Subject: kick-off, walk-behind glazing robot with vacuum lifter

Glazing contractors and hire firms need a machine with which one person can take heavy panes from a rack, drive them across a building site and set them in a facade. We expect to build 60 a year.

Handling
- Carry 800 kg close in, and 450 kg either with the pane's middle 5 m up or 1.5 m ahead of the front tyres. Carry 90 kg at 3 m ahead of them.
- Carry 600 kg where the pane must face sideways.
- Grip panes from 1.4 m wide by 1.7 m high upwards.
- Turn an upright pane a quarter turn either way, and move it 40 mm to either side for the final fit.
- After any single failure in the vacuum system, the rest must still hold the pane with a factor of 2, as EN 13155 asks on building sites. A stop or a power failure must not release it.

Moving about
- Empty, pass a 1.2 m gate. Ready to work, fit a 4 m trailer bed. Weigh no more than 1,750 kg.
- Drive at 6 km/h empty. With a pane, cross gravel and short 1:12 ramps at a crawl.
- Work indoors without fumes for ten hours, then recharge overnight from a 230 V, 16 A site socket with an IEC 60309 connector.
- Work outdoors in rain and dust, with electrical equipment to IP65.

Nothing may stand on the ground ahead of the front wheels, because sills and scaffold feet are there.

Our own steel fabrication shop will build it. We have no dies or moulds and will not buy any at this volume, and our milling machine is too small for a whole chassis.

The designer's answer:

**What the panes ask of the machine**

Three cases set the sizes. An 800 kg pane close in loads the head and the boom's root. 450 kg at 1.5 m tries to tip the machine: 450 × 1.73 m from the front axle is 780 kg m. 90 kg at full reach sets the boom's length. A pane that faces sideways adds a twist.

**Three metres of reach from a four-metre machine**

A fixed boom with this reach can't fit the trailer. With one slide, the closed boom must be about 0.47 m longer than with two slides of 1,280. The machine is then some 4.06 m long, just too much for the trailer, and an 800 kg pane hangs 0.47 m further ahead of the wheels. So the boom has three sections: S355 tubes of 160 x 120, 140 x 100 and 120 x 80, all 6 thick. Fully out, they still overlap by 535 and 555.

The inner tube is worst off with the boom closed. 7.85 kN about 1 m beyond its support, plus the head, gives 8.7 kN m, or about 130 MPa.

Each slide bears on two long acetal pads, under the mouth and on top of the tail. Shimmed pads and bronze screws guide the other faces and take up the tubes' tolerance.

Two 50/35 cylinders lie side by side in one welded twin. At 175 bar each pushes 34.4 kN. 450 kg at 5 m should need about 19 kN on greased pads. A shoe guides the barrels' free end, so each rod is a strut of 1.31 m. Pin-ended, it carries 87 kN against 37 kN at the relief valves.

**Standing up without feet in front**

Forward outriggers would save steel, but the brief rules them out. Twelve 20 mm plates at the tail weigh 325 kg and act 1.72 m behind the front axle, which gives 560 kg m. The batteries add only about 77 kg m, because their box sits near the front axle. I accept that.

Two hand-swung legs put their feet 1,018 from the centreline against sideways tipping. The controller allows the larger loads only with both legs out, pinned and loaded, except for driving with the boom closed and no higher than level.

**Lifting and tilting**

With the boom level and closed, 800 kg and the boom's own weight ask about 26 kN m at the heel pin. An 80 mm cylinder at 175 bar gives 88 kN. Its lever is 479 with the boom level and 300 at the top, so it delivers 42 and 26 kN m. At the top the pane's part has fallen to about 10 kN m.

The head tilts on trunnions. A rotary actuator there would need nearly twice the torque of the one that turns the pane, and its weight would hang at full reach, where only 90 kg is allowed. I use a 70/30 cylinder on the nose, with a 251 rocker and a 318 link. With the pane upright on the raised boom it gives 5.4 kN m. The pane needs 800 × 9.81 × 0.526 = 4.1 kN m, plus the yoke.

**Gripping, turning and facing sideways**

Six 400 mm pads hold 7.5 kN each at 60 kPa. On an upright pane with friction 0.5 that is 22.6 kN against 7.85 kN, a factor of 2.9. They form two circuits of three pads, set crosswise. Without current, each suction valve joins its pads to their reservoir, so a power cut leaves the pane held.

Crossbars and pad holders slide on square tubes in 55 mm steps, and a knob's point seats in a drilled recess at each step. Friction alone would let a holder creep.

A bought helical actuator turns the pane 90 degrees either way. For sideways work the empty yoke swings on a pin and is locked by hand. The pane then hangs 320 beside the actuator's axis: 600 × 9.81 × 0.32 = 1.9 kN m, or about 2.1 with the yoke, against 2.33 rated. 800 kg would ask 2.5 kN m, so a switch on the swivel holds the limit at 600.

**Driving, steering and the last few millimetres**

One 2.5 kW transaxle drives the front wheels. Laden, a 1:12 ramp asks 2,310 × 9.81 / 12 × 0.115 = 217 N m a wheel, and about 300 with rolling resistance. Rated current gives 275 and peak current 550. The rear wheels steer by tiller, on a kingpin in two taper roller bearings.

Sliding the whole boom on the chassis would add a heavy slide high up. Instead the frame slides 50 either way on two 50 mm bars in the axle carrier.

**Power, hoses and leads**

Four 12 V, 134 Ah batteries make 24 V and 6.4 kWh. One 2.2 kW power pack feeds all cylinders. Electric screws would need a motor and a brake for each motion.

Hoses loop from mast to boom heel. Steel pipes run along the boom, and two energy chains cross the slides. A roller halves the long chain's free run to 1.3 m, provided that the controller keeps the two strokes within 300 of each other.

**Building sixty a year without dies**

Structure is laser-cut S355 plate and sawn tube, MAG welded. Most turned bosses drop into cut holes with 0.3 clearance, so parts locate each other. Covers are folded S235 sheet. The pins we make, except the kingpin, are turned from 42CrMo4 sold quenched and tempered, and slide pads are milled acetal. The frame and the boom sections need boring after welding. They don't fit our mill, so that takes a portable line borer or an outside shop.

**Assembly and service**

Weld, bore and coat first, then press in the bushes. Fit the power pack, vacuum units and electrics in the open frame, then axle, steering, legs, counterweights and batteries. The boom is nested, set and greased before it is pinned to the mast. Head and yoke come last, then filling, bleeding and proof loading.

Counterweight plates weigh 27 kg and slide onto their studs one by one. The fuse box, filters and water traps lie under a hatch. Mouth pads come out with the boom together.

**Check against the brief**

- 800 kg close in: lift and tilt met with the pane upright, stability to be tested. At the forward end of tilt on a raised boom the linkage gives 4.2 kN m at rated pressure, while pane and yoke ask about 4.3, so that pose leans on the relief pressure. The controller must keep the heaviest panes short of it, and where it has to stop them is to be tested.
- 450 kg at 5 m: height met, with the pane's middle reaching 5.5 m; stability at that height has to be worked out and tested. The push is to be tested: dry pads could ask 35 kN, more than the rated force, so greasing is essential.
- 450 kg at 1.5 m: to be tested; I estimate tipping at 1.38 times the load. At 8 thick, the boom's outer collar could see up to 320 MPa if its pad bears on the edges, which is too near yield. So it is 10 thick, which in bending gives 320 × (8/10)² = 205 MPa. The idler arm stands on a 15 thick cheek to clear it, and its pad screws are M8 x 20 on 3.6 thick washers.
- 90 kg at 3 m: reach met, 3.35 m; stability to be tested.
- 600 kg sideways: torque met, 2.1 of 2.33 kN m; stability to be tested. Swivelled and tilted more than 30 degrees with the boom closed, the yoke's outermost slider can touch the chain tray, so the boom must be run out first, and the controller must block the tilt until it is.
- Smallest pane: met. The pads close to 1.24 x 0.84 m, but the main bar's ends then stand about 55 past a 1.4 m pane, 128 behind the glass. They would strike a close-fitting reveal deeper than that; for such openings the yoke must be turned a quarter before it grips, so that the 1.51 m bar lies along the pane's 1.7 m side.
- Quarter turn: met, 90 degrees each way. Final shift: met with the feet up, 50 each way at the front axle; the rear wheels stay put, so the pane also turns by up to 1.6 degrees. A loaded foot blocks the shift, so it is missed for panes that need the legs. Each foot needs a slide plate, so that it can follow the frame under load, and the controller must then allow that shift. The plate's travel, its friction against the shift cylinder's 16 kN and its place on the folded leg have to be worked out.
- Factor 2 after a failure: missed for heavy panes. One circuit holds 800 kg with 1.4. Its pads' centre lies 180 off the middle, so with the yoke turned it is less. Above about 470 kg such sites need a second holding device. Each circuit must get five pads, centred on the yoke: 5 × 7.5 × 0.5 = 18.8 kN, a factor of 2.4 on dry glass. Wet glass grips less, so its friction must be measured and the load in rain limited to suit. With the extra pads off for small panes, the controller must stop at 470 kg. Tilt, turning and tipping must be worked out again with the weight of four more pads.
- No release at a stop or power failure: met by the valve's rest position; how long the reservoirs hold against leaks without the pumps is to be tested.
- Gate: met, 1.02 m, with the yoke swung sideways and its crossbars in.
- Trailer: met, 3.59 m with the yoke straight.
- Mass: met on paper, 1,510 kg budgeted; the pieces add up to about 1,560, to be weighed.
- 6 km/h: met, 415 × π / 180 × 0.23 × 3.6 = 6.0 km/h at rated torque. Gravel: to be tested, with about 270 N m asked and 275 given at rated current. Ramps: torque met on peak current, so only for short ones; stability with a pane on a slope is to be tested. With the legs out no pane can be driven, since a loaded foot blocks travel. So the controller lets 800 kg be driven with the legs folded, the boom closed and no higher than level. With the machine's own mass guessed at 0.8 m up, the whole then lies (1,510 × 0.8 + 800 × 1.3) / 2,310 = 0.97 m up and some 0.3 inside the line through the tyres on one side, so it should tip sideways only at about 17 degrees, to be tested.
- No fumes indoors: met, all drives run on batteries. Ten hours: to be tested; the mean draw must stay below about 510 W, as AGM batteries should keep a fifth of their charge. Recharge: 268 Ah at 35 A takes about eight hours, and some ten with the tapering end of the charge, met; the charger takes 5 of the socket's 16 A through an IEC 60309 inlet.
- IP65: missed at the battery box, which has open slots for charging gas and a lid without a seal. The slots need IP65 vents, whose number and size must come from a test with that gas. The seal has to wait for them, as it would shut gas in above the slots, and it needs fastenings that press the lid down, since the two knobs pull sideways. The contactor and fuse box lie in a bay with open drains, so both are bought in sealed IP65 cases. The motors, traction brake, vacuum pumps, valve coils, isolator, remote, reservoirs' vacuum switches, valve bank's pressure sensor, yoke's vacuum sensors and the encoders in the transaxle, cylinders and actuator have no IP class specified yet, and their orders must ask for IP65; elsewhere to be tested.
- Nothing ahead of the front wheels on the ground: met, the feet stand 510 behind the front axle.

The four more pads, the vents, the lid seal and the slide plates aren't in the model below yet. Next:

1. Pads: they hold up the release, as a pane could fall.
2. Vents and lid seal, which hold it up too.
3. Slide plates, still to be worked out, and driving with the legs folded, still to be tested. They hold it up too, as the brief wants heavy panes driven and shifted.

design.py (build123d, millimetres) builds the pieces and their assembly, and ends with product, the parts list, where each made piece names the folder of its shop programs. Its other words: bodies: what moves as one, the first standing still; joins: how the copies of a body hold; joints: a tree, each at 0 in the pose drawn; stops: copies that meet at the end of a range; loops: pins that close a linkage; rolls: how it runs on the floor; cables: drawn only; order: each copy with the way it comes from, and how far; show: about six seconds of the product at work; along: threaded on before the wire is fixed; carries: the load of its use; yearly: how many are made in a year; spec: the ratings, loads, sizes and flows of such a product; drives: what moves each axis; tools: tool points with their payload; tolerances: datums, sizes and fits that matter, by piece. Part 1 of 6:

FILE: design.py
"""Walk-behind glazing robot with a three-section boom and six vacuum pads. x forward from the rear axle, y to the driver's left, z up."""
import math
from functools import cache

from build123d import *


SIDES = (-1, 1)  # right, left
PITCH = {4: 0.7, 5: 0.8, 6: 1, 8: 1.25, 10: 1.5, 12: 1.75, 16: 2, 20: 2.5}
CLEAR = {4: 4.5, 5: 5.5, 6: 6.6, 8: 9, 10: 11, 12: 13.5, 16: 17.5}
CLINCH = {5: (6.4, 8.7, 2), 6: (8.7, 11, 4)}  # self-clinching nuts: hole, body, height
SUNK = 2.24  # an ISO 10642 head, in diameters
PIPE_THREAD, PIPE_PITCH = 13.16, 1.337  # G1/4
WELD_PLAY, PIN_PLAY, END_PLAY, RING_GRIP, CUP_GRIP, DOWEL_GRIP = 0.3, 0.05, 0.5, 0.02, 0.04, 0.03

LIFT, LIFT_LOW = 65.5, -10
STROKE = 1280
TILT, TILT_FORWARD, TILT_BACK = -LIFT, -80, 44
SHIFT, QUARTER, PAYLOAD = 50, 90, 800

# Frame
WHEELBASE, TYRE_R = 1800, 230
FLOOR_Z, FLOOR_T, FRAME_HALF = 145, 8, 260
FLOOR_TOP = FLOOR_Z + FLOOR_T
TAPER_X, BULKHEAD_X, FRONT_X, FRONT_T, FRONT_TOP = 400, 550, 1510, 15, 430
RAIL_W, RAIL_H, RAIL_T = 80, 140, 6
RAIL_X, RAIL_Y, RAIL_TOP = BULKHEAD_X + FLOOR_T, FRAME_HALF - RAIL_W / 2, FLOOR_TOP + RAIL_H
DECK_Z, SHEET = 530, 3
WALL_TOP = DECK_Z - SHEET
HOSE_WAY_Z, HOSE_WAY_H, HOSE_WAY_W = 310, 250, 130
HOSE_PORT, HOSE_PORT_Z = (70, 40), 467
FRONT_WAY = (-70, 335)
LASHING_EYE, EYE_ROOT_Z, EYE_SLOPE, EYE_GUSSET = (310, 345), 255, 36, (95, 80)
DECK_X = (560, 1150)
DECK_MID, DECK_SCREW_Z, ANGLE_T = sum(DECK_X) / 2, 312, 4
DECK_SCREWS_X = [DECK_MID + x for x in (-265, 0, 265)]
ISOLATOR_X, ISOLATOR_Z = 1060, 342
HATCH_X, HATCH_L, HATCH_W, HATCH_WAY = 745, 320, 340, (250, 300)
GASKET_T, GASKET_GAP, FILLER_WAY, FILLER_TOP = 3, 2.5, 70, 518
DECK_TAB, DECK_TAB_T, DECK_TAB_AT = 30, 6, 120  # so far along a taper wall
HATCH_KNOBS = [(HATCH_X + x, y) for x in (-145, 145) for y in (-135, 135)]
PLINTH_W, PLINTH_H, PLINTH_T, PLINTH_Y = 50, 90, 6, 230
MAINS_WAY, LIFT_WAY, SWITCH_WAY = (1118, -228), (492, 440), (1340, 345)
MAINS_GLAND, BATTERY_GLAND, SMALL_GLAND, SWITCH_GLAND, CHARGE_GLAND, GLAND_PITCH = 16, 25, 12, 16, 16, 1.5

# Mast and tail: a is forward of the heel pin and square to the mast, h is along it
HEEL, MAST_LEAN, MAST_T = (150, 1185), 15, 10
MAST_FRONT, MAST_REAR, MAST_HALF, NECK_HALF = 90, -80, 110, 57
MAST_IN = MAST_HALF - MAST_T
SHOULDER_H, NECK_FOOT, NECK_TOP, REAR_FOOT = -225, -420, -30, -750
SHOULDER_RUN = MAST_IN - NECK_HALF
BOSS_D, HEEL_PIN = 64, 40
LIFT_FOOT, LIFT_PIN, LUG_T, LUG_IN = (400, 775), 30, 12, 42
RIB_W, MAST_ROOT_R = 50, 30
TAIL_X, TAIL_LOW, TAIL_TOP, TAIL_EYE_Z = -280, 480, 700, 738
TAIL_DECK = TAIL_TOP - 15
HEAD_TUBE_D, HEAD_TUBE_BORE, KINGPIN_D, STEER_STOP_R, STEER_STOP, DOWEL = 110, 80, 50, 80, 16, 10
WEIGHT_T, WEIGHT_PLATES, WEIGHT_BOLTS, WEIGHT_WASHER = 20, 6, [(-155, 617), (143, 617)], (50, 8)
WEIGHT_STUD, STUD_PLAY, STUD_SHORT = 32, 1, 4  # the studs end short of the stack, so that the washers clamp it
WEIGHT_OUT = MAST_HALF + WEIGHT_PLATES * WEIGHT_T
COVER_REAR, COVER_FRONT, COVER_LOW, COVER_SCREWS = -160, -45, 706, [(-58, -260), (-58, -440)]
BANK_H, BANK_SCREWS, BANK_WAY_H, BANK_WAY = -335, [(y, h) for y in (-30, 30) for h in (-78, 78)], -462, (120, 50)

# Battery box
BOX_X, BOX_HALF, BOX_TOP, LID_T, RIM_H = (1152, 1509), 375, 718, 2, 35
BOX_MID, BOX_L, BOX_Z = sum(BOX_X) / 2, BOX_X[1] - BOX_X[0], RAIL_TOP + PLINTH_H
BOX_SCREWS = [(BOX_MID + x, s * PLINTH_Y) for s in SIDES for x in (-130, 130)]
BOX_WAYS, CHARGE_WAY = [(1262, 0), (1306, 0)], (1222, 0)
BATTERY, BATTERIES_Y, MAT_T, TERMINAL_X, HOLD_BAR = (341, 173, 280), (-283, -108, 108, 283), 5, 125, 20
BATTERY_Z = BOX_Z + SHEET + MAT_T
HOLD_Z, HASP_Z = BATTERY_Z + BATTERY[2] + HOLD_BAR / 2, 680
VENTS_Y, VENT_Z = (-180, -90, 90, 180), 688  # for the charging gas
INLET, INLET_SCREW = (-320, 590), 32
REMOTE_AT, TRAY_MAT_T = (1360, -125), 3
REMOTE_H, REMOTE_SEAM, REMOTE_BUTTON_X, RELEASE_Y = 100, 45, 45, 95

# Units on the floor and on the shelf: length, width, height, places
FOOT_T, FOOT_REACH = 4, 9
PACK, PACK_AT, PACK_MANIFOLD, PACK_AXIS, PACK_SCREW = (574, 160, 190), [(1192, -92)], (-25, 45), 78, 53
FILLER_X = 60 - PACK[0] / 2
FILLER_AT = (PACK_AT[0][0] + FILLER_X, PACK_AT[0][1])
PUMP, PUMPS_AT = (140, 80, 110), [(680, -125), (680, 125)]
TANK, TANKS_AT = (124, 124, 190), [(1245, 105), (1415, 105)]
SUCTION_VALVE, SUCTION_VALVE_X, COIL_D = (30, 24, 24), -39, 28
CHARGER, CHARGER_AT = (200, 120, 70), [(1020, 110)]
EARTH_AT, TAG_T = (850, 150), 2
SHELF_X, SHELF_HALF, SHELF_T, SHELF_SCREWS_X, SHELF_WING = (600, 900), 230, 5, (615, 885), (1145, 60)
INVERTER, INVERTERS_AT = (90, 150, 55), [(812, -135), (812, 135)]
CONTROLLER, CONTROLLER_AT = (90, 150, 40), [(672, 130)]
RECEIVER, RECEIVER_AT = (70, 100, 45), [(672, -155)]
CONTACTOR, CONTACTOR_AT = (58, 80, 72), [(850, 0)]
FUSE, FUSE_AT = (28, 110, 35), [(755, 0)]
FILTER, FILTERS_AT, FILTER_PORT = (44, 44, 105), [(672, -72), (672, -20)], (11, 88)
CASE, CASES_AT, CASE_WALL, CASE_LID_T, BOARD_Z = (96, 150, 41.5), [(950, 145), (1090, 145)], 3, 4, 8
CASE_SCREWS = [(x, y) for x in (-41, 41) for y in (-68, 68)]
BOARD, BOARD_T = (80, 110), 1.6
BOARD_HOLES = [(x, y) for x in (-35, 35) for y in (-50, 50)]
BOARD_PLUGS = {"J1": (-5, 47), "J2": (-32, -24), "J3": (32, 24), "J4": (32, -24)}

# Axle carrier and hood
BAR_D, BAR_X, BARS_Z, SHIFT_LUG_IN, SHIFT_LUG_T, SHIFT_SCREW = 50, 1580, (205, 380), 150, 25, 33
SHIFT_Z = sum(BARS_Z) / 2
CHEEK_IN, CHEEK_T, CARRIER_X, CARRIER_Z, TIE_T = 232, 12, (1535, 1923), (160, 430), 8
CHEEK_OUT = CHEEK_IN + CHEEK_T
AXLE_TUBE, SEAT_Z, SEAT_T, SEAT_IN, SEAT_Y, SEAT_BOLT = 70, 270, 15, 168, 197, 48
MOTOR_Z, GEARBOX_Y = 420, (-163, -75)
HOOD_X, HOOD_Z, HOOD_KNEE, HOOD_R = (1530, 1940), (148, 620), 597, 197
HOOD_SCREWS = [(1680, 400), (1890, 370)]
FENDER_R, FENDER_W, FENDER_ARC = 262, 186, (60, 148)
SKID_Y, SKID_W, SKID_Z, SKID_T = -110, 230, 111, 4
SKID_SCREWS = [(SKID_Y + y, 190) for y in (-80, 80)]

# Wheels and steering
FRONT_TYRE, FRONT_TRACK, FRONT_DISC = 226, 397, -5
REAR_TYRE, REAR_TRACK, REAR_DISC = 184, 153, 25
RIM_SEAT, RIM_LIP, RIM_T, DISC_T, TREAD_BLOCKS = 101.5, 116, 3.5, 5, 40
WHEEL_PCD, WHEEL_SPIGOT, HUB_FLANGE, HUB_FLANGE_T = 100, 72, 130, 14
WHEEL_BOLTS = [(x * WHEEL_PCD / 2, y * WHEEL_PCD / 2) for x, y in ((1, 0), (0, 1), (-1, 0), (0, -1))]
HUB_IN, HUB_L, AXLE_D, WHEEL_BEARING = 110, 80, 40, (30, 62, 16)
TAPER_BEARING = (KINGPIN_D, 90, 21.75)
STEM, STEM_T, STEM_Z, STEM_CAP_T, KINGPIN_FOOT = 80, 6, (185, 462), 12, 445
KINGPIN_THREAD, KINGPIN_PITCH, KINGPIN_RELIEF, KINGPIN_NUT, KINGPIN_NECK = 45, 1.5, (42.6, 3), (65, 10), 36  # the nut has the sizes of a KM 9
TILLER_HUB_D, TILLER_SEAT, TILLER_TOP, TILLER_PIN_Z, TILLER_IN, TILLER_T = 66, 714, 800, 750, 20, 8
TILLER_LOW, TILLER_HIGH, TILLER_HALF, TILLER_END, STOP_X = 769, 1003, 31, -510, -425
TILLER_WINDOW, GUARD_X, GUARD_H = (-64, -42, 768, 798), -470, 48
TILLER_SCREWS = [(-488, TILLER_HIGH + z) for z in (-14, 14)]

# Legs: x along the folded leg, y outward
LEG_AT, LEG_LEAN, LEG_TUBE, LEG_T, LEG_HEEL, LEG_L, FOOT_X, FOOT_TRAVEL = (1290, 325, 235), 8, 60, 6, 40, 770, 700, 130
PIVOT_BOSS, PIVOT_BUSH, SECTOR_T, LEG_STOP_R = (44, 2 * (LUG_IN - END_PLAY)), (LIFT_PIN, 34, 30), 10, 35
LEG_LUG_HIGH, LEG_LUG_LOW, LEG_LUG_X, FOOT_NUT = LUG_IN, -LUG_IN - LUG_T, (-80, 60), (32, 80)
LEG_LOCK, LOCK_EAR_R, SECTOR_REACH, LEG_OVER = (-50, 50), 28, 80, 1  # the stop lies a degree past the lock, so that the lock pin takes the load
LEG_DOUBLER_T, LEG_DOUBLER_L, LEG_DOUBLER_TOP, LEG_STOP_L = 8, 184, 302, 22
SWITCH_D, SWITCH_PITCH, SWITCH_L, SWITCH_GAP, LEG_SWITCH, SWITCH_TAB = 12, 1, 50, 1.5, (-60, -5), (30, 6)
LEG_GAUGE, LEG_GAUGE_AT = (50, 26, 16), [(170, 0)]
FOOT_TOP, FOOT_SOLE = FOOT_NUT[1] / 2 + FOOT_TRAVEL, FOOT_NUT[1] / 2 + 17
ROLLER_D, ROLLER_W, ROLLER_PLAY, PLUG_L, PLUG_RIM = 100, 40, 0.3, 25, 3

# Boom, closed: x along it from the heel pin, z above it
BOOM_Z, TUBE_T = 165, 6
OUTER, OUTER_X = (120, 160), (-140, 1685)
MIDDLE, MIDDLE_X = (100, 140), (-130, 1745)
INNER, INNER_X = (80, 120), (-90, 1808)
OUTER_TOP, OUTER_LOW, OUTER_HALF = BOOM_Z + OUTER[1] / 2, BOOM_Z - OUTER[1] / 2, OUTER[0] / 2
COLLAR_L, COLLAR_T, OUTER_COLLAR_T = 55, 8, 10
END_FLANGE, END_SCREWS = 22, [(OUTER_X[0] + 11, s * 35) for s in SIDES]
# Each slide bears on two long pads, under the mouth and on top of the tail. The other faces are set to 0.2 of play with the boom nested, which takes up the tubes' tolerance and wear:
# at the mouth by the shims behind each guide pad (those left out go under its washers), at the tail by bronze screws, reached through the boom's end.
# All running faces are greased. The tubes' seams lie amid their right sides, between the screws
PAD_T, SHIM_T, SHIM_PLAY, PAD_SPAN, PAD_LIP, PAD_RISE = 3, 0.8, 0.4, (-95, 15), (4, 13, 36), 5.5
PAD_KEY, KEY_GRIP, KEY_SCREWS, WASHER_T, COLLAR_WASHER = (28, 72), 0.08, [(14, s * 26) for s in SIDES], 1.6, (16, 3.6)
GUIDE_PAD_T, GUIDE_KEY_T, KEY_SHIMS = 2.4, 5, 3
SPIGOT, SPIGOTS_X, GREASE_GROOVE = 25, (-71, -21), (16, 1.5)
WEAR_SCREW, WEAR_PITCH, WEAR_L, WEAR_KEY, WEAR_BACK, WEAR_EDGE = 20, 1.5, 12, 8, 20, 12
PAD_STACK = PAD_T + SHIM_T
LIFT_EYE, DOUBLER_T, DOUBLER_L = (1095, 25), 10, 160
LIFT_CYLINDER = dict(bore=80, rod=40, closed=862, stroke=570, barrel=(40, 785), eye=(LIFT_PIN, 64, 82))
RAM_Y, RAM_Z, RAM_TAIL, RAM_PIN, RAM_LUG_T, RAM_LUG_IN, RAM_LUG_R = 35, 305, 270, 20, 8, 23, 24
RAM = dict(bore=50, rod=35, closed=1450, stroke=STROKE, barrel=(30, 1420), eye=(RAM_PIN, 42, 44))
RAM_BASE, RAM_NOSE = RAM_TAIL + RAM["closed"], 1781
ANCHOR_T, ANCHOR_HALF, ANCHOR_FOOT, SADDLE_T, SADDLE_CHEEK_T = 12, 25, 205, 20, 15
SADDLE_Z, SADDLE_HALF = BOOM_Z + MIDDLE[1] / 2 + COLLAR_T, MIDDLE[0] / 2 + COLLAR_T
SADDLE_TOP = SADDLE_Z + SADDLE_T
STRAP_X, STRAP_SEAT, STRAP_W, STRAP_T, STRAP_SCREW = 560, 43, 90, 6, 32
RAM_WEBS, RAM_VALVE, RAM_PORT_Z = (365, 1540), (370, 510), 72
GUIDE, GUIDE_T, GUIDE_X, GUIDE_Y, GUIDE_HALF = 15, 3, (305, 1625), 25.5, 22.5
SHOE_X, SHOE_L, SHOE_H, SHOE_WING, SHOE_PLAY, SHOE_SCREW, SHOE_FOOT_T = 315, 25, 48, 24, 0.4, 13, 12
RAM_PAD_T, TOWER_AT, TOWER_Z, TOWER_THREAD, BRACKET_T = 12, (190, -20), 296, 16, 4
SENSOR, SENSOR_AT = (44, 40, 24), [(20, -15)]
PIPE_D, PIPE_WALL, PIPE_PITCH_Z, PIPE_R, PIPE_Z, PIPE_TAIL, CLAMP_H, CLAMPS_X = 10, 1.5, 29, 15, 200, -65, 14, (-8, 393, 787, 1181)
UNION_NUT, STAGGER = 19, 15  # ISO 8434-1, 10L; the ends of two pipes lie so far either way, for the spanner
SHORT_TRAY, SHORT_TRAY_Z, SHORT_TRAY_OUT = (390, 1200), 80, 147
LONG_TRAY, LONG_TRAY_Z, LONG_TRAY_OUT = (-60, 1570), 142, 181
CLIP_Y, CLIP_HOLE, CLIP_DROP, CLIPS_X = 83, 6.5, 12, range(320, 1521, 300)
CHAIN_R, CHAIN_LINK, CHAIN_SCREW, POST_X, POST_W = 90, 46, 12, 1365, 50
SHORT_CHAIN = dict(y=-117, width=46, high=26, low=SHORT_TRAY_Z + SHEET, top=SHORT_TRAY_Z + SHEET + 2 * CHAIN_R, fixed=1170, loop=1075, moving=STRAP_X + STROKE)
LONG_CHAIN = dict(y=134, width=82, high=35, low=LONG_TRAY_Z + SHEET, top=LONG_TRAY_Z + SHEET + 2 * CHAIN_R, fixed=1370, loop=1270, moving=POST_X + 2 * STROKE)
# A roller on the middle boom halves the long chain's free run, to 1.3 m; the controller keeps the two strokes within 300 of each other
IDLER_X, IDLER_D, IDLER_W, IDLER_AXLE, ARM_T, ARM_W = 1280, 40, 100, 20, 8, 40
IDLER_Y, IDLER_Z, ARM_IN = LONG_CHAIN["y"] - IDLER_W / 2, LONG_CHAIN["top"] - IDLER_D / 2, SADDLE_HALF + SADDLE_CHEEK_T

# Nose and tilt linkage
NOSE_X, NOSE_PLATE_T, NOSE_T, NOSE_IN, HORN_SEAT = INNER_X[1], 20, 12, 84, 320
NOSE_OUT = NOSE_IN + NOSE_T
HORN_IN, HORN_FOOT, HORN_BOSS_D = 45, 135, 52
HORN_OUT = HORN_IN + LUG_T
TRUNNION, ROCKER_PIVOT, HORN_EYE = (2144, 135), (1989, 264), (1313, 498)
TRUNNION_D, BEARING_T, BEARING_DOWELS = 35, 20, [(-36, 0), (36, 0)]
BEARING_SCREWS = [(x, z) for x, _ in BEARING_DOWELS for z in (-22, 22)]
ROCKER_L, ROCKER_W, ROCKER_T, LINK_L, LINK_W, LINK_BOW, LINK_IN, HEAD_LUG, HEAD_LUG_R = 251, 60, 15, 318, 64, 45, 16, (81, 133), 26
LINK_R = ((LINK_L / 2) ** 2 + LINK_BOW ** 2) / (2 * LINK_BOW)
LINK_STRIP_T, LINK_BACK_ARC, LINK_BELLY_ARC = 10, (-25, 25), (-21, 18)  # degrees from the link's middle toward the rotator
PIN, BUSH_D, LUG_BUSH_L, LINK_KEEPER = 25, 28, 30, 150  # the keeper lies at so many degrees
ROCKER_PIN, ROCKER_IN, ROCKER_BOSS = PIVOT_BUSH[0], LINK_IN + LUG_T + END_PLAY, (PIVOT_BOSS[0], 2 * (HORN_IN - END_PLAY))
TILT_CYLINDER = dict(bore=70, rod=30, closed=535, stroke=370, barrel=(35, 498), eye=(PIN, 48, 2 * (HORN_IN - 1)))
NOSE_PIPE = [(1325, 445), (1325, 492), (1505, 492), (1845, 345), (1845, 180), (2050, 180), (2050, 80)]
NOSE_CLAMPS = [(1, 0.7), (2, 0.6), (3, 0.5), (4, 0.45), (5, 0.46)]  # on which run of the pipes, and how far along it
VALVE_PIPE, VALVE_CLAMPS = [*NOSE_PIPE[:5], (1915, NOSE_PIPE[4][1])], 3  # on the left the pipes end at the rotator's flow valve
FLOW_VALVE, FLOW_VALVE_AT, FLOW_VALVE_SCREWS = (48, 110, 30), (ROCKER_PIVOT[0], 175), (-42, 42)
FLOW_VALVE_SINK = (11, 6.5)

# Head: x forward from the trunnions
ROTATOR_D, ROTATOR_X, FLANGE_X, FLANGE_T, FLANGE_PCD = 160, (-145, 125), 138, 15, 132
FLANGE_SCREWS = [(FLANGE_PCD / 2 * math.cos(a), FLANGE_PCD / 2 * math.sin(a)) for a in (math.radians(22.5 * k) for k in (0, 3, 4, 5, 8, 11, 12, 13))]  # clear of the ears
FLANGE_DOWEL, FLANGE_DOWELS = (12, 24), [(s * FLANGE_PCD / 2 * math.cos(math.radians(22.5)), s * FLANGE_PCD / 2 * math.sin(math.radians(22.5))) for s in SIDES]
ROTATOR_BORE, ROTATOR_ROOM = 125, (30, 240)
SWIVEL_X, SWIVEL_PIN, EAR_T, CLEVIS_IN, CLEVIS_T = 206, 30, 20, 42.3, 15
EAR_IN, EAR_R, SWIVEL_BOSS, SWIVEL_ROOT, GUSSET = 20, 96, (70, 8), SWIVEL_X - FLANGE_X - FLANGE_T, 48
LOCK_PIN, LOCK_R, LOCK_STEP, LOCK_GRIP, LOCK_TIP, SWIVEL_SWITCH = 25, 65, 45, 115, 22, (106, 28)
YOKE_X, YOKE_BAR, YOKE_W, YOKE_H, BAR_T = 368, 60, 1500, 1210, 5
YOKE_BACK = YOKE_X - YOKE_BAR / 2
CROSS_BAR, CROSS_L, CROSS_Y, SLEEVE_T, SLEEVE_PLAY = 50, 1010, 680, 4, 1
CROSS_X = YOKE_X + YOKE_BAR / 2 + SLEEVE_PLAY + SLEEVE_T + CROSS_BAR / 2
SLEEVE_L, SLIDER_L, CROSS_PAD_Z, CENTRE_PAD_Z = 80, 90, 440, 540
INDEX_PITCH, CROSS_STEPS, CENTRE_STEPS, OUTER_STEPS, STOP_HEAD, MARK = 55, (6, 5), 6, 4, 8.5, (3, 0.5)
DOG, DOG_L, DOG_DEEP, KNOB_STUD, KNOB_FREE, KNOB_OUT = 7, 3, 2, 20, 3, 10  # the knob is free and out after so many turns
PAD_D, PAD_FACE, PAD_DEEP, STEM_D, STEM_BACK, STEM_BORE = 400, 526, 23, 25, 32, 9
PAD_RIBS = range(40, 166, 25)
MANIFOLD, MANIFOLDS_AT, SLIDE_VALVE_L, SLIDE_TRAVEL = (96, 20, 44), [(-162, -16), (162, -16)], 60, 10
GAUGE_D, GAUGE_NECK, GAUGE_DEEP, GAUGE_AT = 49, 8, 27.5, (0, -MANIFOLD[1] / 2, 28)
CAP_T, PIN_HEAD_T, KEEPER, KEEPER_NOTCH = 6, 4, 7, 10.5  # a keeper screw stands so far from its pin's shank


def sin(degrees):
    return math.sin(math.radians(degrees))


def cos(degrees):
    return math.cos(math.radians(degrees))


def bearing_to(a, b):
    return math.degrees(math.atan2(b[1] - a[1], b[0] - a[0]))


def reached(start, length, degrees):
    return (start[0] + length * cos(degrees), start[1] + length * sin(degrees))


def swung(origin, degrees, point):
    return reached(reached(origin, point[0], degrees), point[1], degrees + 90)


def on_mast(a, h):
    return swung(HEEL, MAST_LEAN, (a, h))


def mast_h(a, z):
    return (z - HEEL[1] - a * sin(MAST_LEAN)) / cos(MAST_LEAN)


def mast_at(a, z):
    return on_mast(a, mast_h(a, z))


def wrapped(*circles):
    """The face inside a band laid anticlockwise round circles (x, y, r) and sharp corners (x, y); a negative r is hollow."""
    circles = [(*c, 0)[:3] for c in circles]
    pairs = list(zip(circles, circles[1:] + circles[:1]))
    runs = [bearing_to(a, b) + math.degrees(math.asin(max(-1, min(1, (a[2] - b[2]) / math.dist(a[:2], b[:2]))))) for a, b in pairs]
    edges = []
    for (a, b), before, after in zip(pairs, runs[-1:] + runs, runs):
        turn = (after - before) % 360 if a[2] > 0 else -((before - after) % 360)
        if a[2]:
            edges.append(Edge.make_three_point_arc(*[reached(a, a[2], before + turn * f - 90) for f in (0, 0.5, 1)]))
        start, end = reached(a, a[2], after - 90), reached(b, b[2], after - 90)
        if math.dist(start, end) > 1e-4:
            edges.append(Edge.make_line(start, end))
    return Face(Wire(edges))


def contour(*corners):
    """The face inside corners (x, y), or (x, y, r) where they are rounded."""
    if sum(a[0] * b[1] - a[1] * b[0] for a, b in zip(corners, corners[1:] + corners[:1])) < 0:
        corners = corners[::-1]
    circles = []
    for before, corner, after in zip(corners[-1:] + corners, corners, corners[1:] + corners[:1]):
        heading = bearing_to(before, corner)
        turn = (bearing_to(corner, after) - heading + 180) % 360 - 180
        r = math.copysign((*corner, 0)[2], turn)
        circles.append((*reached(corner, r / cos(turn / 2), heading + turn / 2 + 90), r))
    return wrapped(*circles)


def oblong(x0, x1, y0, y1, r=0):
    return contour((x0, y0, r), (x1, y0, r), (x1, y1, r), (x0, y1, r))


def both_halves(*corners):
    """A contour that is symmetric about its y axis, from the corners of its right half."""
    return contour(*corners, *[(-c[0], *c[1:]) for c in corners[::-1]])


def beside(points, gap):
    """The corners of a line that runs gap to the left of points, each with the angle that it turns there."""
    headings = [bearing_to(a, b) for a, b in zip(points, points[1:])]
    turns = [(after - before + 180) % 360 - 180 for before, after in zip(headings[:1] + headings, headings + headings[-1:])]
    return [(*reached(p, gap / cos(turn / 2), heading + turn / 2 + 90), turn) for p, heading, turn in zip(points, headings[:1] + headings, turns)]


def folded(points, t, r):
    """The section of a sheet that lies to the left of points, bent at inside radius r."""
    face = [(x, y, r + t * (turn > 0) if turn else 0) for x, y, turn in beside(points, 0)]
    back = [(x, y, r + t * (turn < 0) if turn else 0) for x, y, turn in beside(points, t)]
    return contour(*face, *back[::-1])


def hollow_section(width, high, wall):
    """Cold-formed hollow section, EN 10219, across the x axis."""
    outside, inside = (oblong(-width / 2 + k, width / 2 - k, -high / 2 + k, high / 2 - k, 2 * wall - k) for k in (0, wall))
    return Plane.YZ * Face(outside.outer_wire(), [inside.outer_wire()])


def along_x(section, x0, x1):
    extrude(Pos(x0, 0, 0) * section, x1 - x0, dir=(1, 0, 0))


def along_y(section, y0, y1, mode=Mode.ADD):
    extrude(Plane.XZ.offset(-y0) * section, y1 - y0, dir=(0, 1, 0), mode=mode)


def along_z(section, z0, z1, mode=Mode.ADD):
    extrude(Pos(0, 0, z0) * section, z1 - z0, dir=(0, 0, 1), mode=mode)


def turned(*profile, mode=Mode.ADD):
    revolve(Plane.XZ * contour(*profile), Axis.Z, mode=mode)


def facing(point, way):
    return Location(Plane(point, z_dir=way))


def rod(d, start, end, mode=Mode.ADD):
    way = Vector(end) - Vector(start)
    add(Solid.make_cylinder(d / 2, way.length, Plane(start, z_dir=way)), mode=mode)


def block(x0, x1, y0, y1, z0, z1, r=0, mode=Mode.ADD):
    along_z(oblong(x0, x1, y0, y1, r), z0, z1, mode)


def holes(d, *places):
    with Locations(*places):
        Hole(d / 2)


def wall_holes(d, depth, *places):
    """Holes that go depth into the face on which each place stands."""
    with Locations(*places):
        add(Solid.make_cylinder(d / 2, depth + 1, Plane.XY.offset(-depth)), mode=Mode.SUBTRACT)


def blind_threads(d, depth, *places, pitch=None):
    """Tapped holes, drilled three pitches deeper than their thread."""
    pitch = pitch or PITCH[d]
    core, floor = (d - pitch) / 2, -depth - 3 * pitch
    section = contour((0, 0), (d / 2, 0), (d / 2, -depth), (core, -depth), (core, floor), (0, floor - core * cos(59) / sin(59)))
    with Locations(*places):
        add(Solid.revolve(Plane.XZ * section, 360, Axis.Z), mode=Mode.SUBTRACT)


def sunk_holes(d, *places):
    """For ISO 10642 heads."""
    with Locations(*places):
        CounterSinkHole(CLEAR[d] / 2, SUNK * d / 2, counter_sink_angle=90)


def slot(x, y, length, width, degrees, deep):
    along_z(wrapped(*[(*reached((x, y), s * (length - width) / 2, degrees), width / 2) for s in SIDES]), -1, deep + 1, Mode.SUBTRACT)


def stop_slot(dowel, radius, first, last, deep):
    """An arc in which a dowel runs from angle first to last."""
    spare = math.degrees(END_PLAY / radius)
    with BuildSketch() as track:
        SlotArc(Edge.make_circle(radius, start_angle=first + spare, end_angle=last - spare), dowel + 2 * END_PLAY)
    along_z(track.sketch, 0, deep, Mode.SUBTRACT)


def keeper(pin, centre=(0, 0), degrees=0):
    """Where the screw stands whose head keeps a pin from turning."""
    return reached(centre, pin / 2 + KEEPER, degrees)


def unit_screws(size, places):
    return [(x + s * (size[0] / 2 + FOOT_REACH), y) for x, y in places for s in SIDES]


X, Y, Z = Vector(1, 0, 0), Vector(0, 1, 0), Vector(0, 0, 1)
FLOOR_SCREWS = [p for size, places in ((PACK, PACK_AT), (PUMP, PUMPS_AT), (TANK, TANKS_AT), (CHARGER, CHARGER_AT)) for p in unit_screws(size, places)]
UNIT_SCREWS = [p for size, places in ((INVERTER, INVERTERS_AT), (CONTROLLER, CONTROLLER_AT), (RECEIVER, RECEIVER_AT), (CONTACTOR, CONTACTOR_AT), (FUSE, FUSE_AT),
                                    (FILTER, FILTERS_AT)) for p in unit_screws(size, places)]
CASE_SEATS = [(x + dx, y + dy) for x, y in CASES_AT for dx, dy in CASE_SCREWS]
DECK_KNOBS = [swung((TAPER_X, s * MAST_HALF), 45 * s, (DECK_TAB_AT, -s * (FLOOR_T + DECK_TAB / 2))) for s in SIDES]
SHELF_SCREWS = [(x, s * RAIL_Y) for s in SIDES for x in SHELF_SCREWS_X]
TAPER_L = (BULKHEAD_X - TAPER_X) / cos(45) - 2 * FLOOR_T
NOSE_CLAMPS_AT = [(*reached(NOSE_PIPE[k], f * math.dist(*NOSE_PIPE[k:k + 2]), bearing_to(*NOSE_PIPE[k:k + 2])), bearing_to(*NOSE_PIPE[k:k + 2])) for k, f in NOSE_CLAMPS]


# ---- Frame

def make_floor():
    with BuildPart() as floor:
        heel = mast_at(MAST_REAR, FLOOR_TOP)[0]
        along_z(contour((heel, -MAST_HALF), (TAPER_X, -MAST_HALF), (BULKHEAD_X, -FRAME_HALF), (FRONT_X, -FRAME_HALF),
                        (FRONT_X, FRAME_HALF), (BULKHEAD_X, FRAME_HALF), (TAPER_X, MAST_HALF), (heel, MAST_HALF)), 0, FLOOR_T)
        holes(8, *FLOOR_SCREWS, EARTH_AT)
        holes(16, (BULKHEAD_X - 15, 0), (RAIL_X + 25, 0), (FRONT_X - 25, 10))  # drains
    return floor.part


def make_rail():
    with BuildPart() as rail:
        along_x(hollow_section(RAIL_W, RAIL_H, RAIL_T), RAIL_X, FRONT_X)
        wall_holes(6, RAIL_T, *[(x, 0, RAIL_H / 2) for x in SHELF_SCREWS_X])
    return rail.part


def make_bulkhead():
    with BuildPart() as bulkhead:
        block(-FRAME_HALF, FRAME_HALF, FLOOR_TOP, WALL_TOP, 0, FLOOR_T)
        slot(0, HOSE_WAY_Z, HOSE_WAY_H, HOSE_WAY_W, 90, FLOOR_T)
    return bulkhead.part


def make_taper_wall():
    with BuildPart() as wall:
        block(0, TAPER_L, FLOOR_TOP, WALL_TOP, 0, FLOOR_T)
        slot(TAPER_L / 2, HOSE_PORT_Z, *HOSE_PORT, 90, FLOOR_T)
    return wall.part


def make_taper_gusset():
    with BuildPart() as gusset:
        leg, nose = TAPER_L * cos(45), 15
        along_z(contour((0, 0), (nose - leg, 0), (nose - leg, nose), (-nose, leg - nose), (0, leg - nose)), 0, FLOOR_T)
    return gusset.part


def make_front_plate():
    with BuildPart() as plate:
        y, z = LASHING_EYE
        along_z(both_halves((FRAME_HALF, FLOOR_Z), (FRAME_HALF, EYE_ROOT_Z, 20), (y + 38, z - 25, 35), (y + 38, z + 36, 34), (FRAME_HALF, z + 36, 8), (FRAME_HALF, FRONT_TOP, 8)), 0, FRONT_T)
        holes(40, (-y, z), (y, z))
        holes(80, FRONT_WAY)
    return plate.part


def make_eye_gusset():
    with BuildPart() as gusset:
        along_z(contour((0, 0), (0, EYE_GUSSET[1]), (-6, EYE_GUSSET[1]), (-EYE_GUSSET[0], 6), (-EYE_GUSSET[0], 0)), 0, FLOOR_T)
    return gusset.part


def make_deck_tab():
    with BuildPart() as tab:
        Box(DECK_TAB, DECK_TAB, DECK_TAB_T, align=(Align.CENTER, Align.CENTER, Align.MIN))
        Hole(3)
    return tab.part


def make_shift_lug():
    with BuildPart() as lug:
        root, tip, low, high = FRONT_X + FRONT_T, BAR_X + 52, BARS_Z[0] - 48, BARS_Z[1] + 48
        along_z(contour((root, low), (tip, low, 45), (tip, high, 45), (root, high)), 0, SHIFT_LUG_T)
        holes(BAR_D + 5, *[(BAR_X, z) for z in BARS_Z])
        holes(26, (BAR_X, SHIFT_Z))
        holes(10, *[(BAR_X + s * SHIFT_SCREW, SHIFT_Z) for s in SIDES])
    return lug.part


def make_cover_angle():
    with BuildPart() as angle:
        half = (DECK_X[1] - DECK_X[0]) / 2 - 2
        along_x(Plane.YZ * folded([(-24, 0), (0, 0), (0, 85)], ANGLE_T, ANGLE_T), -half, half)
        wall_holes(CLINCH[6][0], ANGLE_T, *[facing((x - DECK_MID, 0, DECK_SCREW_Z - RAIL_TOP), Y) for x in DECK_SCREWS_X])
        wall_holes(22.5, ANGLE_T, facing((DECK_MID - ISOLATOR_X, 0, ISOLATOR_Z - RAIL_TOP), Y))
    return angle.part


def make_plinth():
    with BuildPart() as plinth:
        along_x(hollow_section(PLINTH_W, PLINTH_H, PLINTH_T), BOX_X[0], FRONT_X)
        wall_holes(6, PLINTH_T, *[(x, 0, PLINTH_H / 2) for x, y in BOX_SCREWS[:2]])
        holes(SWITCH_GLAND, facing((SWITCH_WAY[0], 0, SWITCH_WAY[1] - RAIL_TOP - PLINTH_H / 2), Y))
    return plinth.part


def make_mast_side():
    with BuildPart() as side:
        along_z(contour(mast_at(MAST_REAR, FLOOR_TOP), (BULKHEAD_X, FLOOR_TOP), (BULKHEAD_X, WALL_TOP), mast_at(MAST_FRONT, WALL_TOP), on_mast(MAST_FRONT, SHOULDER_H),
                        on_mast(MAST_REAR, SHOULDER_H), (*mast_at(MAST_REAR, TAIL_TOP), MAST_ROOT_R), (TAIL_X, TAIL_TOP), (TAIL_X, TAIL_LOW - 5), (*mast_at(MAST_REAR, TAIL_LOW - 5), 20)), 0, MAST_T)
        holes(WEIGHT_STUD + WELD_PLAY, *WEIGHT_BOLTS)
        holes(6, *[on_mast(*p) for p in COVER_SCREWS])
        slot(*LIFT_WAY, 70, 36, 90, MAST_T)
    return side.part


def mast_wall(foot):
    return both_halves((MAST_IN, foot), (MAST_IN, SHOULDER_H), (NECK_HALF, SHOULDER_H + SHOULDER_RUN), (NECK_HALF, NECK_TOP))


def make_mast_front():
    with BuildPart() as front:
        along_z(mast_wall(mast_h(MAST_FRONT - MAST_T, FLOOR_TOP)), 0, MAST_T)
        slot(0, mast_h(MAST_FRONT, HOSE_WAY_Z + 10), HOSE_WAY_H + 10, HOSE_WAY_W, 90, MAST_T)
    return front.part


def make_mast_rear():
    with BuildPart() as rear:
        along_z(mast_wall(REAR_FOOT), 0, MAST_T)
        slot(0, BANK_WAY_H, *BANK_WAY, 0, MAST_T)
        holes(8, *[(y, BANK_H + h) for y, h in BANK_SCREWS])
    return rear.part


def make_mast_neck():
    with BuildPart() as neck:
        rear, front = MAST_REAR + MAST_T, MAST_FRONT - MAST_T
        along_z(wrapped((rear, NECK_FOOT), (front, NECK_FOOT), (front, NECK_TOP), (0, 0, -rear)), 0, MAST_T)
        holes(BOSS_D + WELD_PLAY, (0, 0))
    return neck.part


def make_mast_cap():  # rolled, between the necks
    with BuildPart() as cap:
        r, front = -MAST_REAR - MAST_T, (MAST_FRONT - MAST_T, NECK_TOP)
        lean = bearing_to((0, 0), front) + math.degrees(math.acos(r / math.hypot(*front)))
        apex = (-r, r * sin(QUARTER - lean / 2) / cos(QUARTER - lean / 2))
        along_y(folded([front, apex, (-r, NECK_TOP)], SHEET, r - SHEET), MAST_T - NECK_HALF, NECK_HALF - MAST_T)
    return cap.part


def make_mast_shoulder():
    with BuildPart() as shoulder:
        block(MAST_REAR, MAST_FRONT, 0, SHOULDER_RUN / cos(45), 0, 6)
    return shoulder.part


def sleeve(outside, inside, length, edge=0.5):
    with BuildPart() as ring:
        Cylinder(outside / 2, length, align=(Align.CENTER, Align.CENTER, Align.MIN))
        Hole(inside / 2)
        if edge:
            chamfer(ring.edges().filter_by(GeomType.CIRCLE), edge)
    return ring.part


def make_mast_boss():
    return sleeve(BOSS_D, HEEL_PIN + 4, 2 * NECK_HALF + 1)


FOOT_ON_MAST = swung((0, 0), -MAST_LEAN, (LIFT_FOOT[0] - HEEL[0], LIFT_FOOT[1] - HEEL[1]))


def make_mast_rib():  # backs the lift cylinder's lugs
    with BuildPart() as rib:
        block(MAST_FRONT - MAST_T - RIB_W, MAST_FRONT - MAST_T, -MAST_IN, MAST_IN, 0, MAST_T)
    return rib.part


def make_mast_lug():
    with BuildPart() as lug:
        a, h = FOOT_ON_MAST
        along_z(wrapped((MAST_FRONT, h - 70), (a, h, 36), (MAST_FRONT, h + 60)), 0, LUG_T)
        holes(LIFT_PIN, (a, h))
        holes(6, keeper(LIFT_PIN, (a, h), 180))
    return lug.part


def make_tail_floor():
    with BuildPart() as floor:
        block(TAIL_X, mast_at(MAST_REAR, TAIL_LOW + MAST_T)[0], -MAST_IN, MAST_IN, 0, MAST_T)
        holes(HEAD_TUBE_D + WELD_PLAY, (0, 0))
        stop_slot(STEER_STOP, STEER_STOP_R, 180 - QUARTER, 180 + QUARTER, MAST_T)
    return floor.part


def make_tail_deck():
    with BuildPart() as deck:
        block(TAIL_X, mast_at(MAST_REAR, TAIL_DECK + MAST_T)[0], -MAST_IN, MAST_IN, 0, MAST_T)
        holes(HEAD_TUBE_D + WELD_PLAY, (0, 0))
    return deck.part


def make_tail_end():
    with BuildPart() as end:
        along_z(wrapped((-MAST_HALF, TAIL_LOW), (MAST_HALF, TAIL_LOW), (MAST_HALF, TAIL_TOP), (56, TAIL_TOP + 12, -12), (0, TAIL_EYE_Z, 34),
                        (-56, TAIL_TOP + 12, -12), (-MAST_HALF, TAIL_TOP)), 0, MAST_T)
        holes(38, (0, TAIL_EYE_Z))
    return end.part


def make_head_tube():
    with BuildPart() as tube:
        seat, deep, high, bore = (TAPER_BEARING[1] - CUP_GRIP) / 2, TAPER_BEARING[2], TAIL_TOP - TAIL_LOW, HEAD_TUBE_BORE / 2
        turned((seat + 1, 0), (HEAD_TUBE_D / 2, 0), (HEAD_TUBE_D / 2, high), (seat + 1, high), (seat, high - 1), (seat, high - deep), (bore, high - deep), (bore, deep), (seat, deep), (seat, 1))
    return tube.part


def make_weight_boss():  # passes through the tail, and the plates slide onto its ends one by one
    with BuildPart() as boss:
        half = WEIGHT_OUT - STUD_SHORT
        Cylinder(WEIGHT_STUD / 2, 2 * half)
        chamfer(boss.edges().filter_by(GeomType.CIRCLE), 2)
        blind_threads(16, 32, *[facing(Z * s * half, Z * s) for s in SIDES])
    return boss.part


def make_weight_washer():
    return sleeve(WEIGHT_WASHER[0], CLEAR[16], WEIGHT_WASHER[1], 0)


@cache
def make_counterweight():
    with BuildPart() as weight:
        top, front, tail = TAIL_TOP + 3, TAPER_X - 2, TAIL_X - 6
        along_z(contour((tail, top, 12), (tail, 418, 18), (tail + 35, 418, 18), (tail + 80, 470, 20), (255, 470, 130), (300, 327, 12), (front, 327, 12), (front, 570, 30), (362, top, 12)), 0, WEIGHT_T)
        holes(WEIGHT_STUD + STUD_PLAY, *WEIGHT_BOLTS)
        slot(47, 667, 150, 30, 0, WEIGHT_T)  # hand hold
    return weight.part


# ---- Covers and battery box

def hatch_outline(length, width, r):
    return oblong(HATCH_X - length / 2, HATCH_X + length / 2, -width / 2, width / 2, r)


def make_deck_cover():
    with BuildPart() as cover:
        along_x(Plane.YZ * folded([(FRAME_HALF, RAIL_TOP), (FRAME_HALF, DECK_Z), (-FRAME_HALF, DECK_Z), (-FRAME_HALF, RAIL_TOP)], SHEET, SHEET), *DECK_X)
        tip, flat = mast_at(MAST_FRONT, WALL_TOP)[0] + 4, FRAME_HALF - 3 * SHEET
        knee, narrow = BULKHEAD_X - 3 * SHEET, MAST_HALF + tip - TAPER_X
        along_z(contour((DECK_X[0], -flat), (DECK_X[0], flat), (knee, flat), (tip, narrow, 5), (tip, -narrow, 5), (knee, -flat)), WALL_TOP, DECK_Z)
        along_z(hatch_outline(*HATCH_WAY, 15), WALL_TOP, DECK_Z, Mode.SUBTRACT)
        wall_holes(CLEAR[6], SHEET, *[(x, y, DECK_Z) for x, y in DECK_KNOBS])
        wall_holes(FILLER_WAY, SHEET, (*FILLER_AT, DECK_Z))
        wall_holes(CLINCH[6][0], SHEET, *[(x, y, DECK_Z) for x, y in HATCH_KNOBS])
        wall_holes(MAINS_GLAND + 0.2, SHEET, (*MAINS_WAY, DECK_Z))
        wall_holes(CLEAR[6], SHEET, *[facing((x, s * FRAME_HALF, DECK_SCREW_Z), Y * s) for s in SIDES for x in DECK_SCREWS_X])
        along_y(wrapped((ISOLATOR_X, RAIL_TOP - 20, 19), (ISOLATOR_X, ISOLATOR_Z, 19)), -FRAME_HALF, SHEET - FRAME_HALF, Mode.SUBTRACT)
    return cover.part


def make_hatch():
    with BuildPart() as hatch:
        along_z(hatch_outline(HATCH_L, HATCH_W, 20), 0, SHEET)
        holes(CLEAR[6], *HATCH_KNOBS)
    return hatch.part


def make_hatch_gasket():
    with BuildPart() as gasket:
        along_z(hatch_outline(HATCH_L - 2, HATCH_W - 2, 19), 0, GASKET_T)
        along_z(hatch_outline(*HATCH_WAY, 15), 0, GASKET_T, Mode.SUBTRACT)
        holes(CLEAR[6], *HATCH_KNOBS)
    return gasket.part


def make_shelf():
    with BuildPart() as shelf:
        (rear, front), (tip, inner), way = SHELF_X, SHELF_WING, CHARGER_AT[0]
        along_z(contour((rear, -SHELF_HALF, 5), (front, -SHELF_HALF, 5), (front, inner, 5), (tip, inner, 5), (tip, SHELF_HALF, 5), (rear, SHELF_HALF, 5)), 0, SHELF_T)
        slot(way[0], inner, 210, 30, 90, SHELF_T)  # for the leads of charger and pumps
        holes(CLEAR[6], *SHELF_SCREWS)
        holes(5, *UNIT_SCREWS)
        holes(6, *CASE_SEATS)
    return shelf.part


def make_valve_cover():
    with BuildPart() as cover:
        out, top = MAST_HALF + SHEET, SHOULDER_H - SHEET
        along_z(folded([(COVER_FRONT, out), (COVER_REAR, out), (COVER_REAR, -out), (COVER_FRONT, -out)], SHEET, SHEET), mast_h(COVER_FRONT, COVER_LOW) - 5, top)
        along_y(folded([(MAST_REAR - 2, top + 2 * SHEET), (COVER_REAR, top + 2 * SHEET), (COVER_REAR, top - 10)], SHEET, SHEET), 3 * SHEET - out, out - 3 * SHEET)
        knee, low = COVER_REAR + 6 * SHEET, mast_h(COVER_REAR, COVER_LOW)
        along_y(contour((COVER_REAR - 1, low), (knee, low), (COVER_FRONT + 1, mast_h(COVER_FRONT, COVER_LOW)), (COVER_FRONT + 1, low - 60), (COVER_REAR - 1, low - 60)), -out, out, Mode.SUBTRACT)
        block(COVER_REAR + 20, MAST_REAR + 20, -88, 88, top, top + 10, 10, Mode.SUBTRACT)  # hose outlet
        wall_holes(CLEAR[6], SHEET, *[facing((a, s * out, h), Y * s) for s in SIDES for a, h in COVER_SCREWS])
        extrude(Plane.YZ.offset(COVER_REAR) * wrapped((0, low - 20, 14), (0, low + 20, 14)), SHEET, dir=X, mode=Mode.SUBTRACT)  # tiller cables
    return cover.part

def make_box_tub():
    with BuildPart() as tub:
        top = BOX_TOP - LID_T
        along_y(folded([(BOX_X[0], top), (BOX_X[0], BOX_Z), (BOX_X[1] - SHEET, BOX_Z)], SHEET, SHEET), SHEET - BOX_HALF, BOX_HALF - SHEET)
        wall_holes(CLEAR[6], SHEET, *[(x, y, BOX_Z + SHEET) for x, y in BOX_SCREWS])
        wall_holes(BATTERY_GLAND + 0.2, SHEET, *[(x, y, BOX_Z + SHEET) for x, y in BOX_WAYS])
        wall_holes(CHARGE_GLAND + 0.2, SHEET, (*CHARGE_WAY, BOX_Z + SHEET))
        wall_holes(CLINCH[6][0], SHEET, facing((BOX_X[0], 0, HASP_Z), -X))
        wall_holes(CLINCH[5][0], SHEET, *[facing((BOX_X[0], INLET[0] + s * INLET_SCREW, INLET[1]), -X) for s in SIDES])
        for y in VENTS_Y:
            extrude(Plane.YZ.offset(BOX_X[0]) * wrapped((y - 30, VENT_Z, 4), (y + 30, VENT_Z, 4)), SHEET, dir=X, mode=Mode.SUBTRACT)
    return tub.part


def make_box_front():
    with BuildPart() as front:
        block(SHEET - BOX_HALF, BOX_HALF - SHEET, BOX_Z, BOX_TOP - LID_T, 0, SHEET)
        holes(CLINCH[6][0], (0, HASP_Z))
    return front.part


def make_box_end():
    with BuildPart() as end:
        along_z(contour((BOX_X[0], BOX_Z, 2 * SHEET), (BOX_X[1], BOX_Z), (BOX_X[1], BOX_TOP, SHEET), (BOX_X[0], BOX_TOP, SHEET)), 0, SHEET)
        holes(CLEAR[8], (BOX_MID, HOLD_Z))
    return end.part


def pan(length, width, high):
    """A tray with four flanges and relieved corners, open upward."""
    with BuildPart() as tray:
        for half, other, plane in ((length / 2, width / 2, Plane.XZ), (width / 2, length / 2, Plane.YZ)):
            extrude(plane * folded([(-half, high), (-half, 0), (half, 0), (half, high)], LID_T, LID_T), other - 2.5 * LID_T, both=True)
    return tray.part


def make_box_lid():
    with BuildPart() as lid:
        half, skirt, hasp = BOX_L / 2 + END_PLAY + LID_T, 24, BOX_TOP + LID_T - HASP_Z
        add(pan(2 * half, 2 * (BOX_HALF + END_PLAY + 2 * LID_T), skirt))
        for x in (-half, half - LID_T):
            along_x(Plane.YZ * both_halves((18, skirt), (18, hasp + 18, 12)), x, x + LID_T)
        holes(CLEAR[6], facing((0, 0, hasp), X))
    return lid.part


def make_lid_tray():
    return pan(BOX_L, 2 * BOX_HALF, RIM_H)


def make_tray_mat():
    with BuildPart() as mat:
        block(-130, 130, -290, 290, 0, TRAY_MAT_T, 10)
    return mat.part


def make_battery_mat():
    with BuildPart() as mat:
        block(BOX_X[0] + 7, BOX_X[1] - 7, 6 - BOX_HALF, BOX_HALF - 6, 0, MAT_T, 5)
        holes(18, *BOX_SCREWS)
        holes(BATTERY_GLAND + 12, *BOX_WAYS)
        holes(CHARGE_GLAND + 12, CHARGE_WAY)
    return mat.part


def make_hold_down():
    with BuildPart() as bar:
        Box(HOLD_BAR, 2 * (BOX_HALF - SHEET), HOLD_BAR)
        blind_threads(8, 16, *[facing(Y * s * (BOX_HALF - SHEET), Y * s) for s in SIDES])
    return bar.part


def make_vacuum_board():
    with BuildPart() as board:
        block(-BOARD[0] / 2, BOARD[0] / 2, -BOARD[1] / 2, BOARD[1] / 2, 0, BOARD_T)
        holes(3.2, *BOARD_HOLES)
    return board.part


# ---- Axle carrier and hood

def axle_notch(deep):
    along_z(wrapped((WHEELBASE, 0, AXLE_TUBE / 2 + 3), (WHEELBASE, TYRE_R, AXLE_TUBE / 2 + 3)), 0, deep, Mode.SUBTRACT)


def make_carrier_cheek():
    with BuildPart() as cheek:
        (rear, front), (low, high) = CARRIER_X, CARRIER_Z
        along_z(contour((rear, low, 20), (front, low), (front, high - 30), (front - 40, high, 20), (rear, high, 20)), 0, CHEEK_T)
        axle_notch(CHEEK_T)
        holes(BAR_D, *[(BAR_X, z) for z in BARS_Z])
        holes(CLEAR[12], (BAR_X, SHIFT_Z))
    return cheek.part


def make_carrier_tie():
    with BuildPart() as tie:
        block(-CHEEK_IN, CHEEK_IN, CARRIER_Z[0], CARRIER_Z[1] - 30, 0, TIE_T)
        holes(8, *SKID_SCREWS)
    return tie.part


def make_axle_seat():
    with BuildPart() as seat:
        along_z(both_halves((SEAT_BOLT + 25, SEAT_IN, 15), (SEAT_BOLT + 50, CHEEK_IN)), 0, SEAT_T)
        holes(CLEAR[12], *[(s * SEAT_BOLT, SEAT_Y) for s in SIDES])
    return seat.part


def make_hood_spacer():
    return sleeve(24, 8, FRAME_HALF - SHEET - CHEEK_OUT)


def make_guide_bar():
    with BuildPart() as bar:
        half = CHEEK_OUT + END_PLAY / 2
        Cylinder((BAR_D - PIN_PLAY) / 2, 2 * half)
        chamfer(bar.edges().filter_by(GeomType.CIRCLE), 1)
        blind_threads(8, 17, *[facing(Z * s * half, Z * s) for s in SIDES])
    return bar.part


def make_skid():
    with BuildPart() as skid:
        front = CARRIER_X[1] + SKID_T
        along_y(folded([(WHEELBASE - 110, SKID_Z), (front, SKID_Z), (front, SKID_SCREWS[0][1] + 18)], SKID_T, SKID_T), SKID_Y - SKID_W / 2, SKID_Y + SKID_W / 2)
        wall_holes(CLEAR[8], SKID_T, *[facing((front, y, z), X) for y, z in SKID_SCREWS])
    return skid.part


HOOD_LINE = [(HOOD_X[1], HOOD_Z[0]), (HOOD_X[1], HOOD_KNEE), (HOOD_X[0], HOOD_Z[1])]


def make_hood_skin():
    with BuildPart() as skin:
        along_y(folded(HOOD_LINE, SHEET, HOOD_R), -FRAME_HALF, FRAME_HALF)
    return skin.part


def make_hood_side():
    with BuildPart() as side:
        foot, knee, tail = (p[:2] for p in beside(HOOD_LINE, SHEET))
        along_z(contour(foot, (*knee, HOOD_R), tail, (tail[0], HOOD_Z[0], 5)), 0, SHEET)
        axle_notch(SHEET)
        holes(CLEAR[8], *HOOD_SCREWS)
    return side.part


def make_fender():
    with BuildPart() as fender:
        revolve(Plane.XZ * oblong(FENDER_R, FENDER_R + SHEET, 0, FENDER_W), Axis.Z, FENDER_ARC[1] - FENDER_ARC[0])
    return fender.part


# ---- Steering and legs

def make_axle_stem():
    with BuildPart() as stem:
        along_x(hollow_section(STEM, STEM, STEM_T), *STEM_Z)
        holes(AXLE_D + END_PLAY, (TYRE_R - END_PLAY / 2, 0))  # the stem sits down on the axle
    return stem.part


def make_stem_cap():
    with BuildPart() as cap:
        along_z(wrapped((0, 0, 60), (-STEER_STOP_R, 0, 20)), 0, STEM_CAP_T)
        holes(KINGPIN_D + WELD_PLAY, (0, 0))
        holes(STEER_STOP - DOWEL_GRIP, (-STEER_STOP_R, 0))
    return cap.part
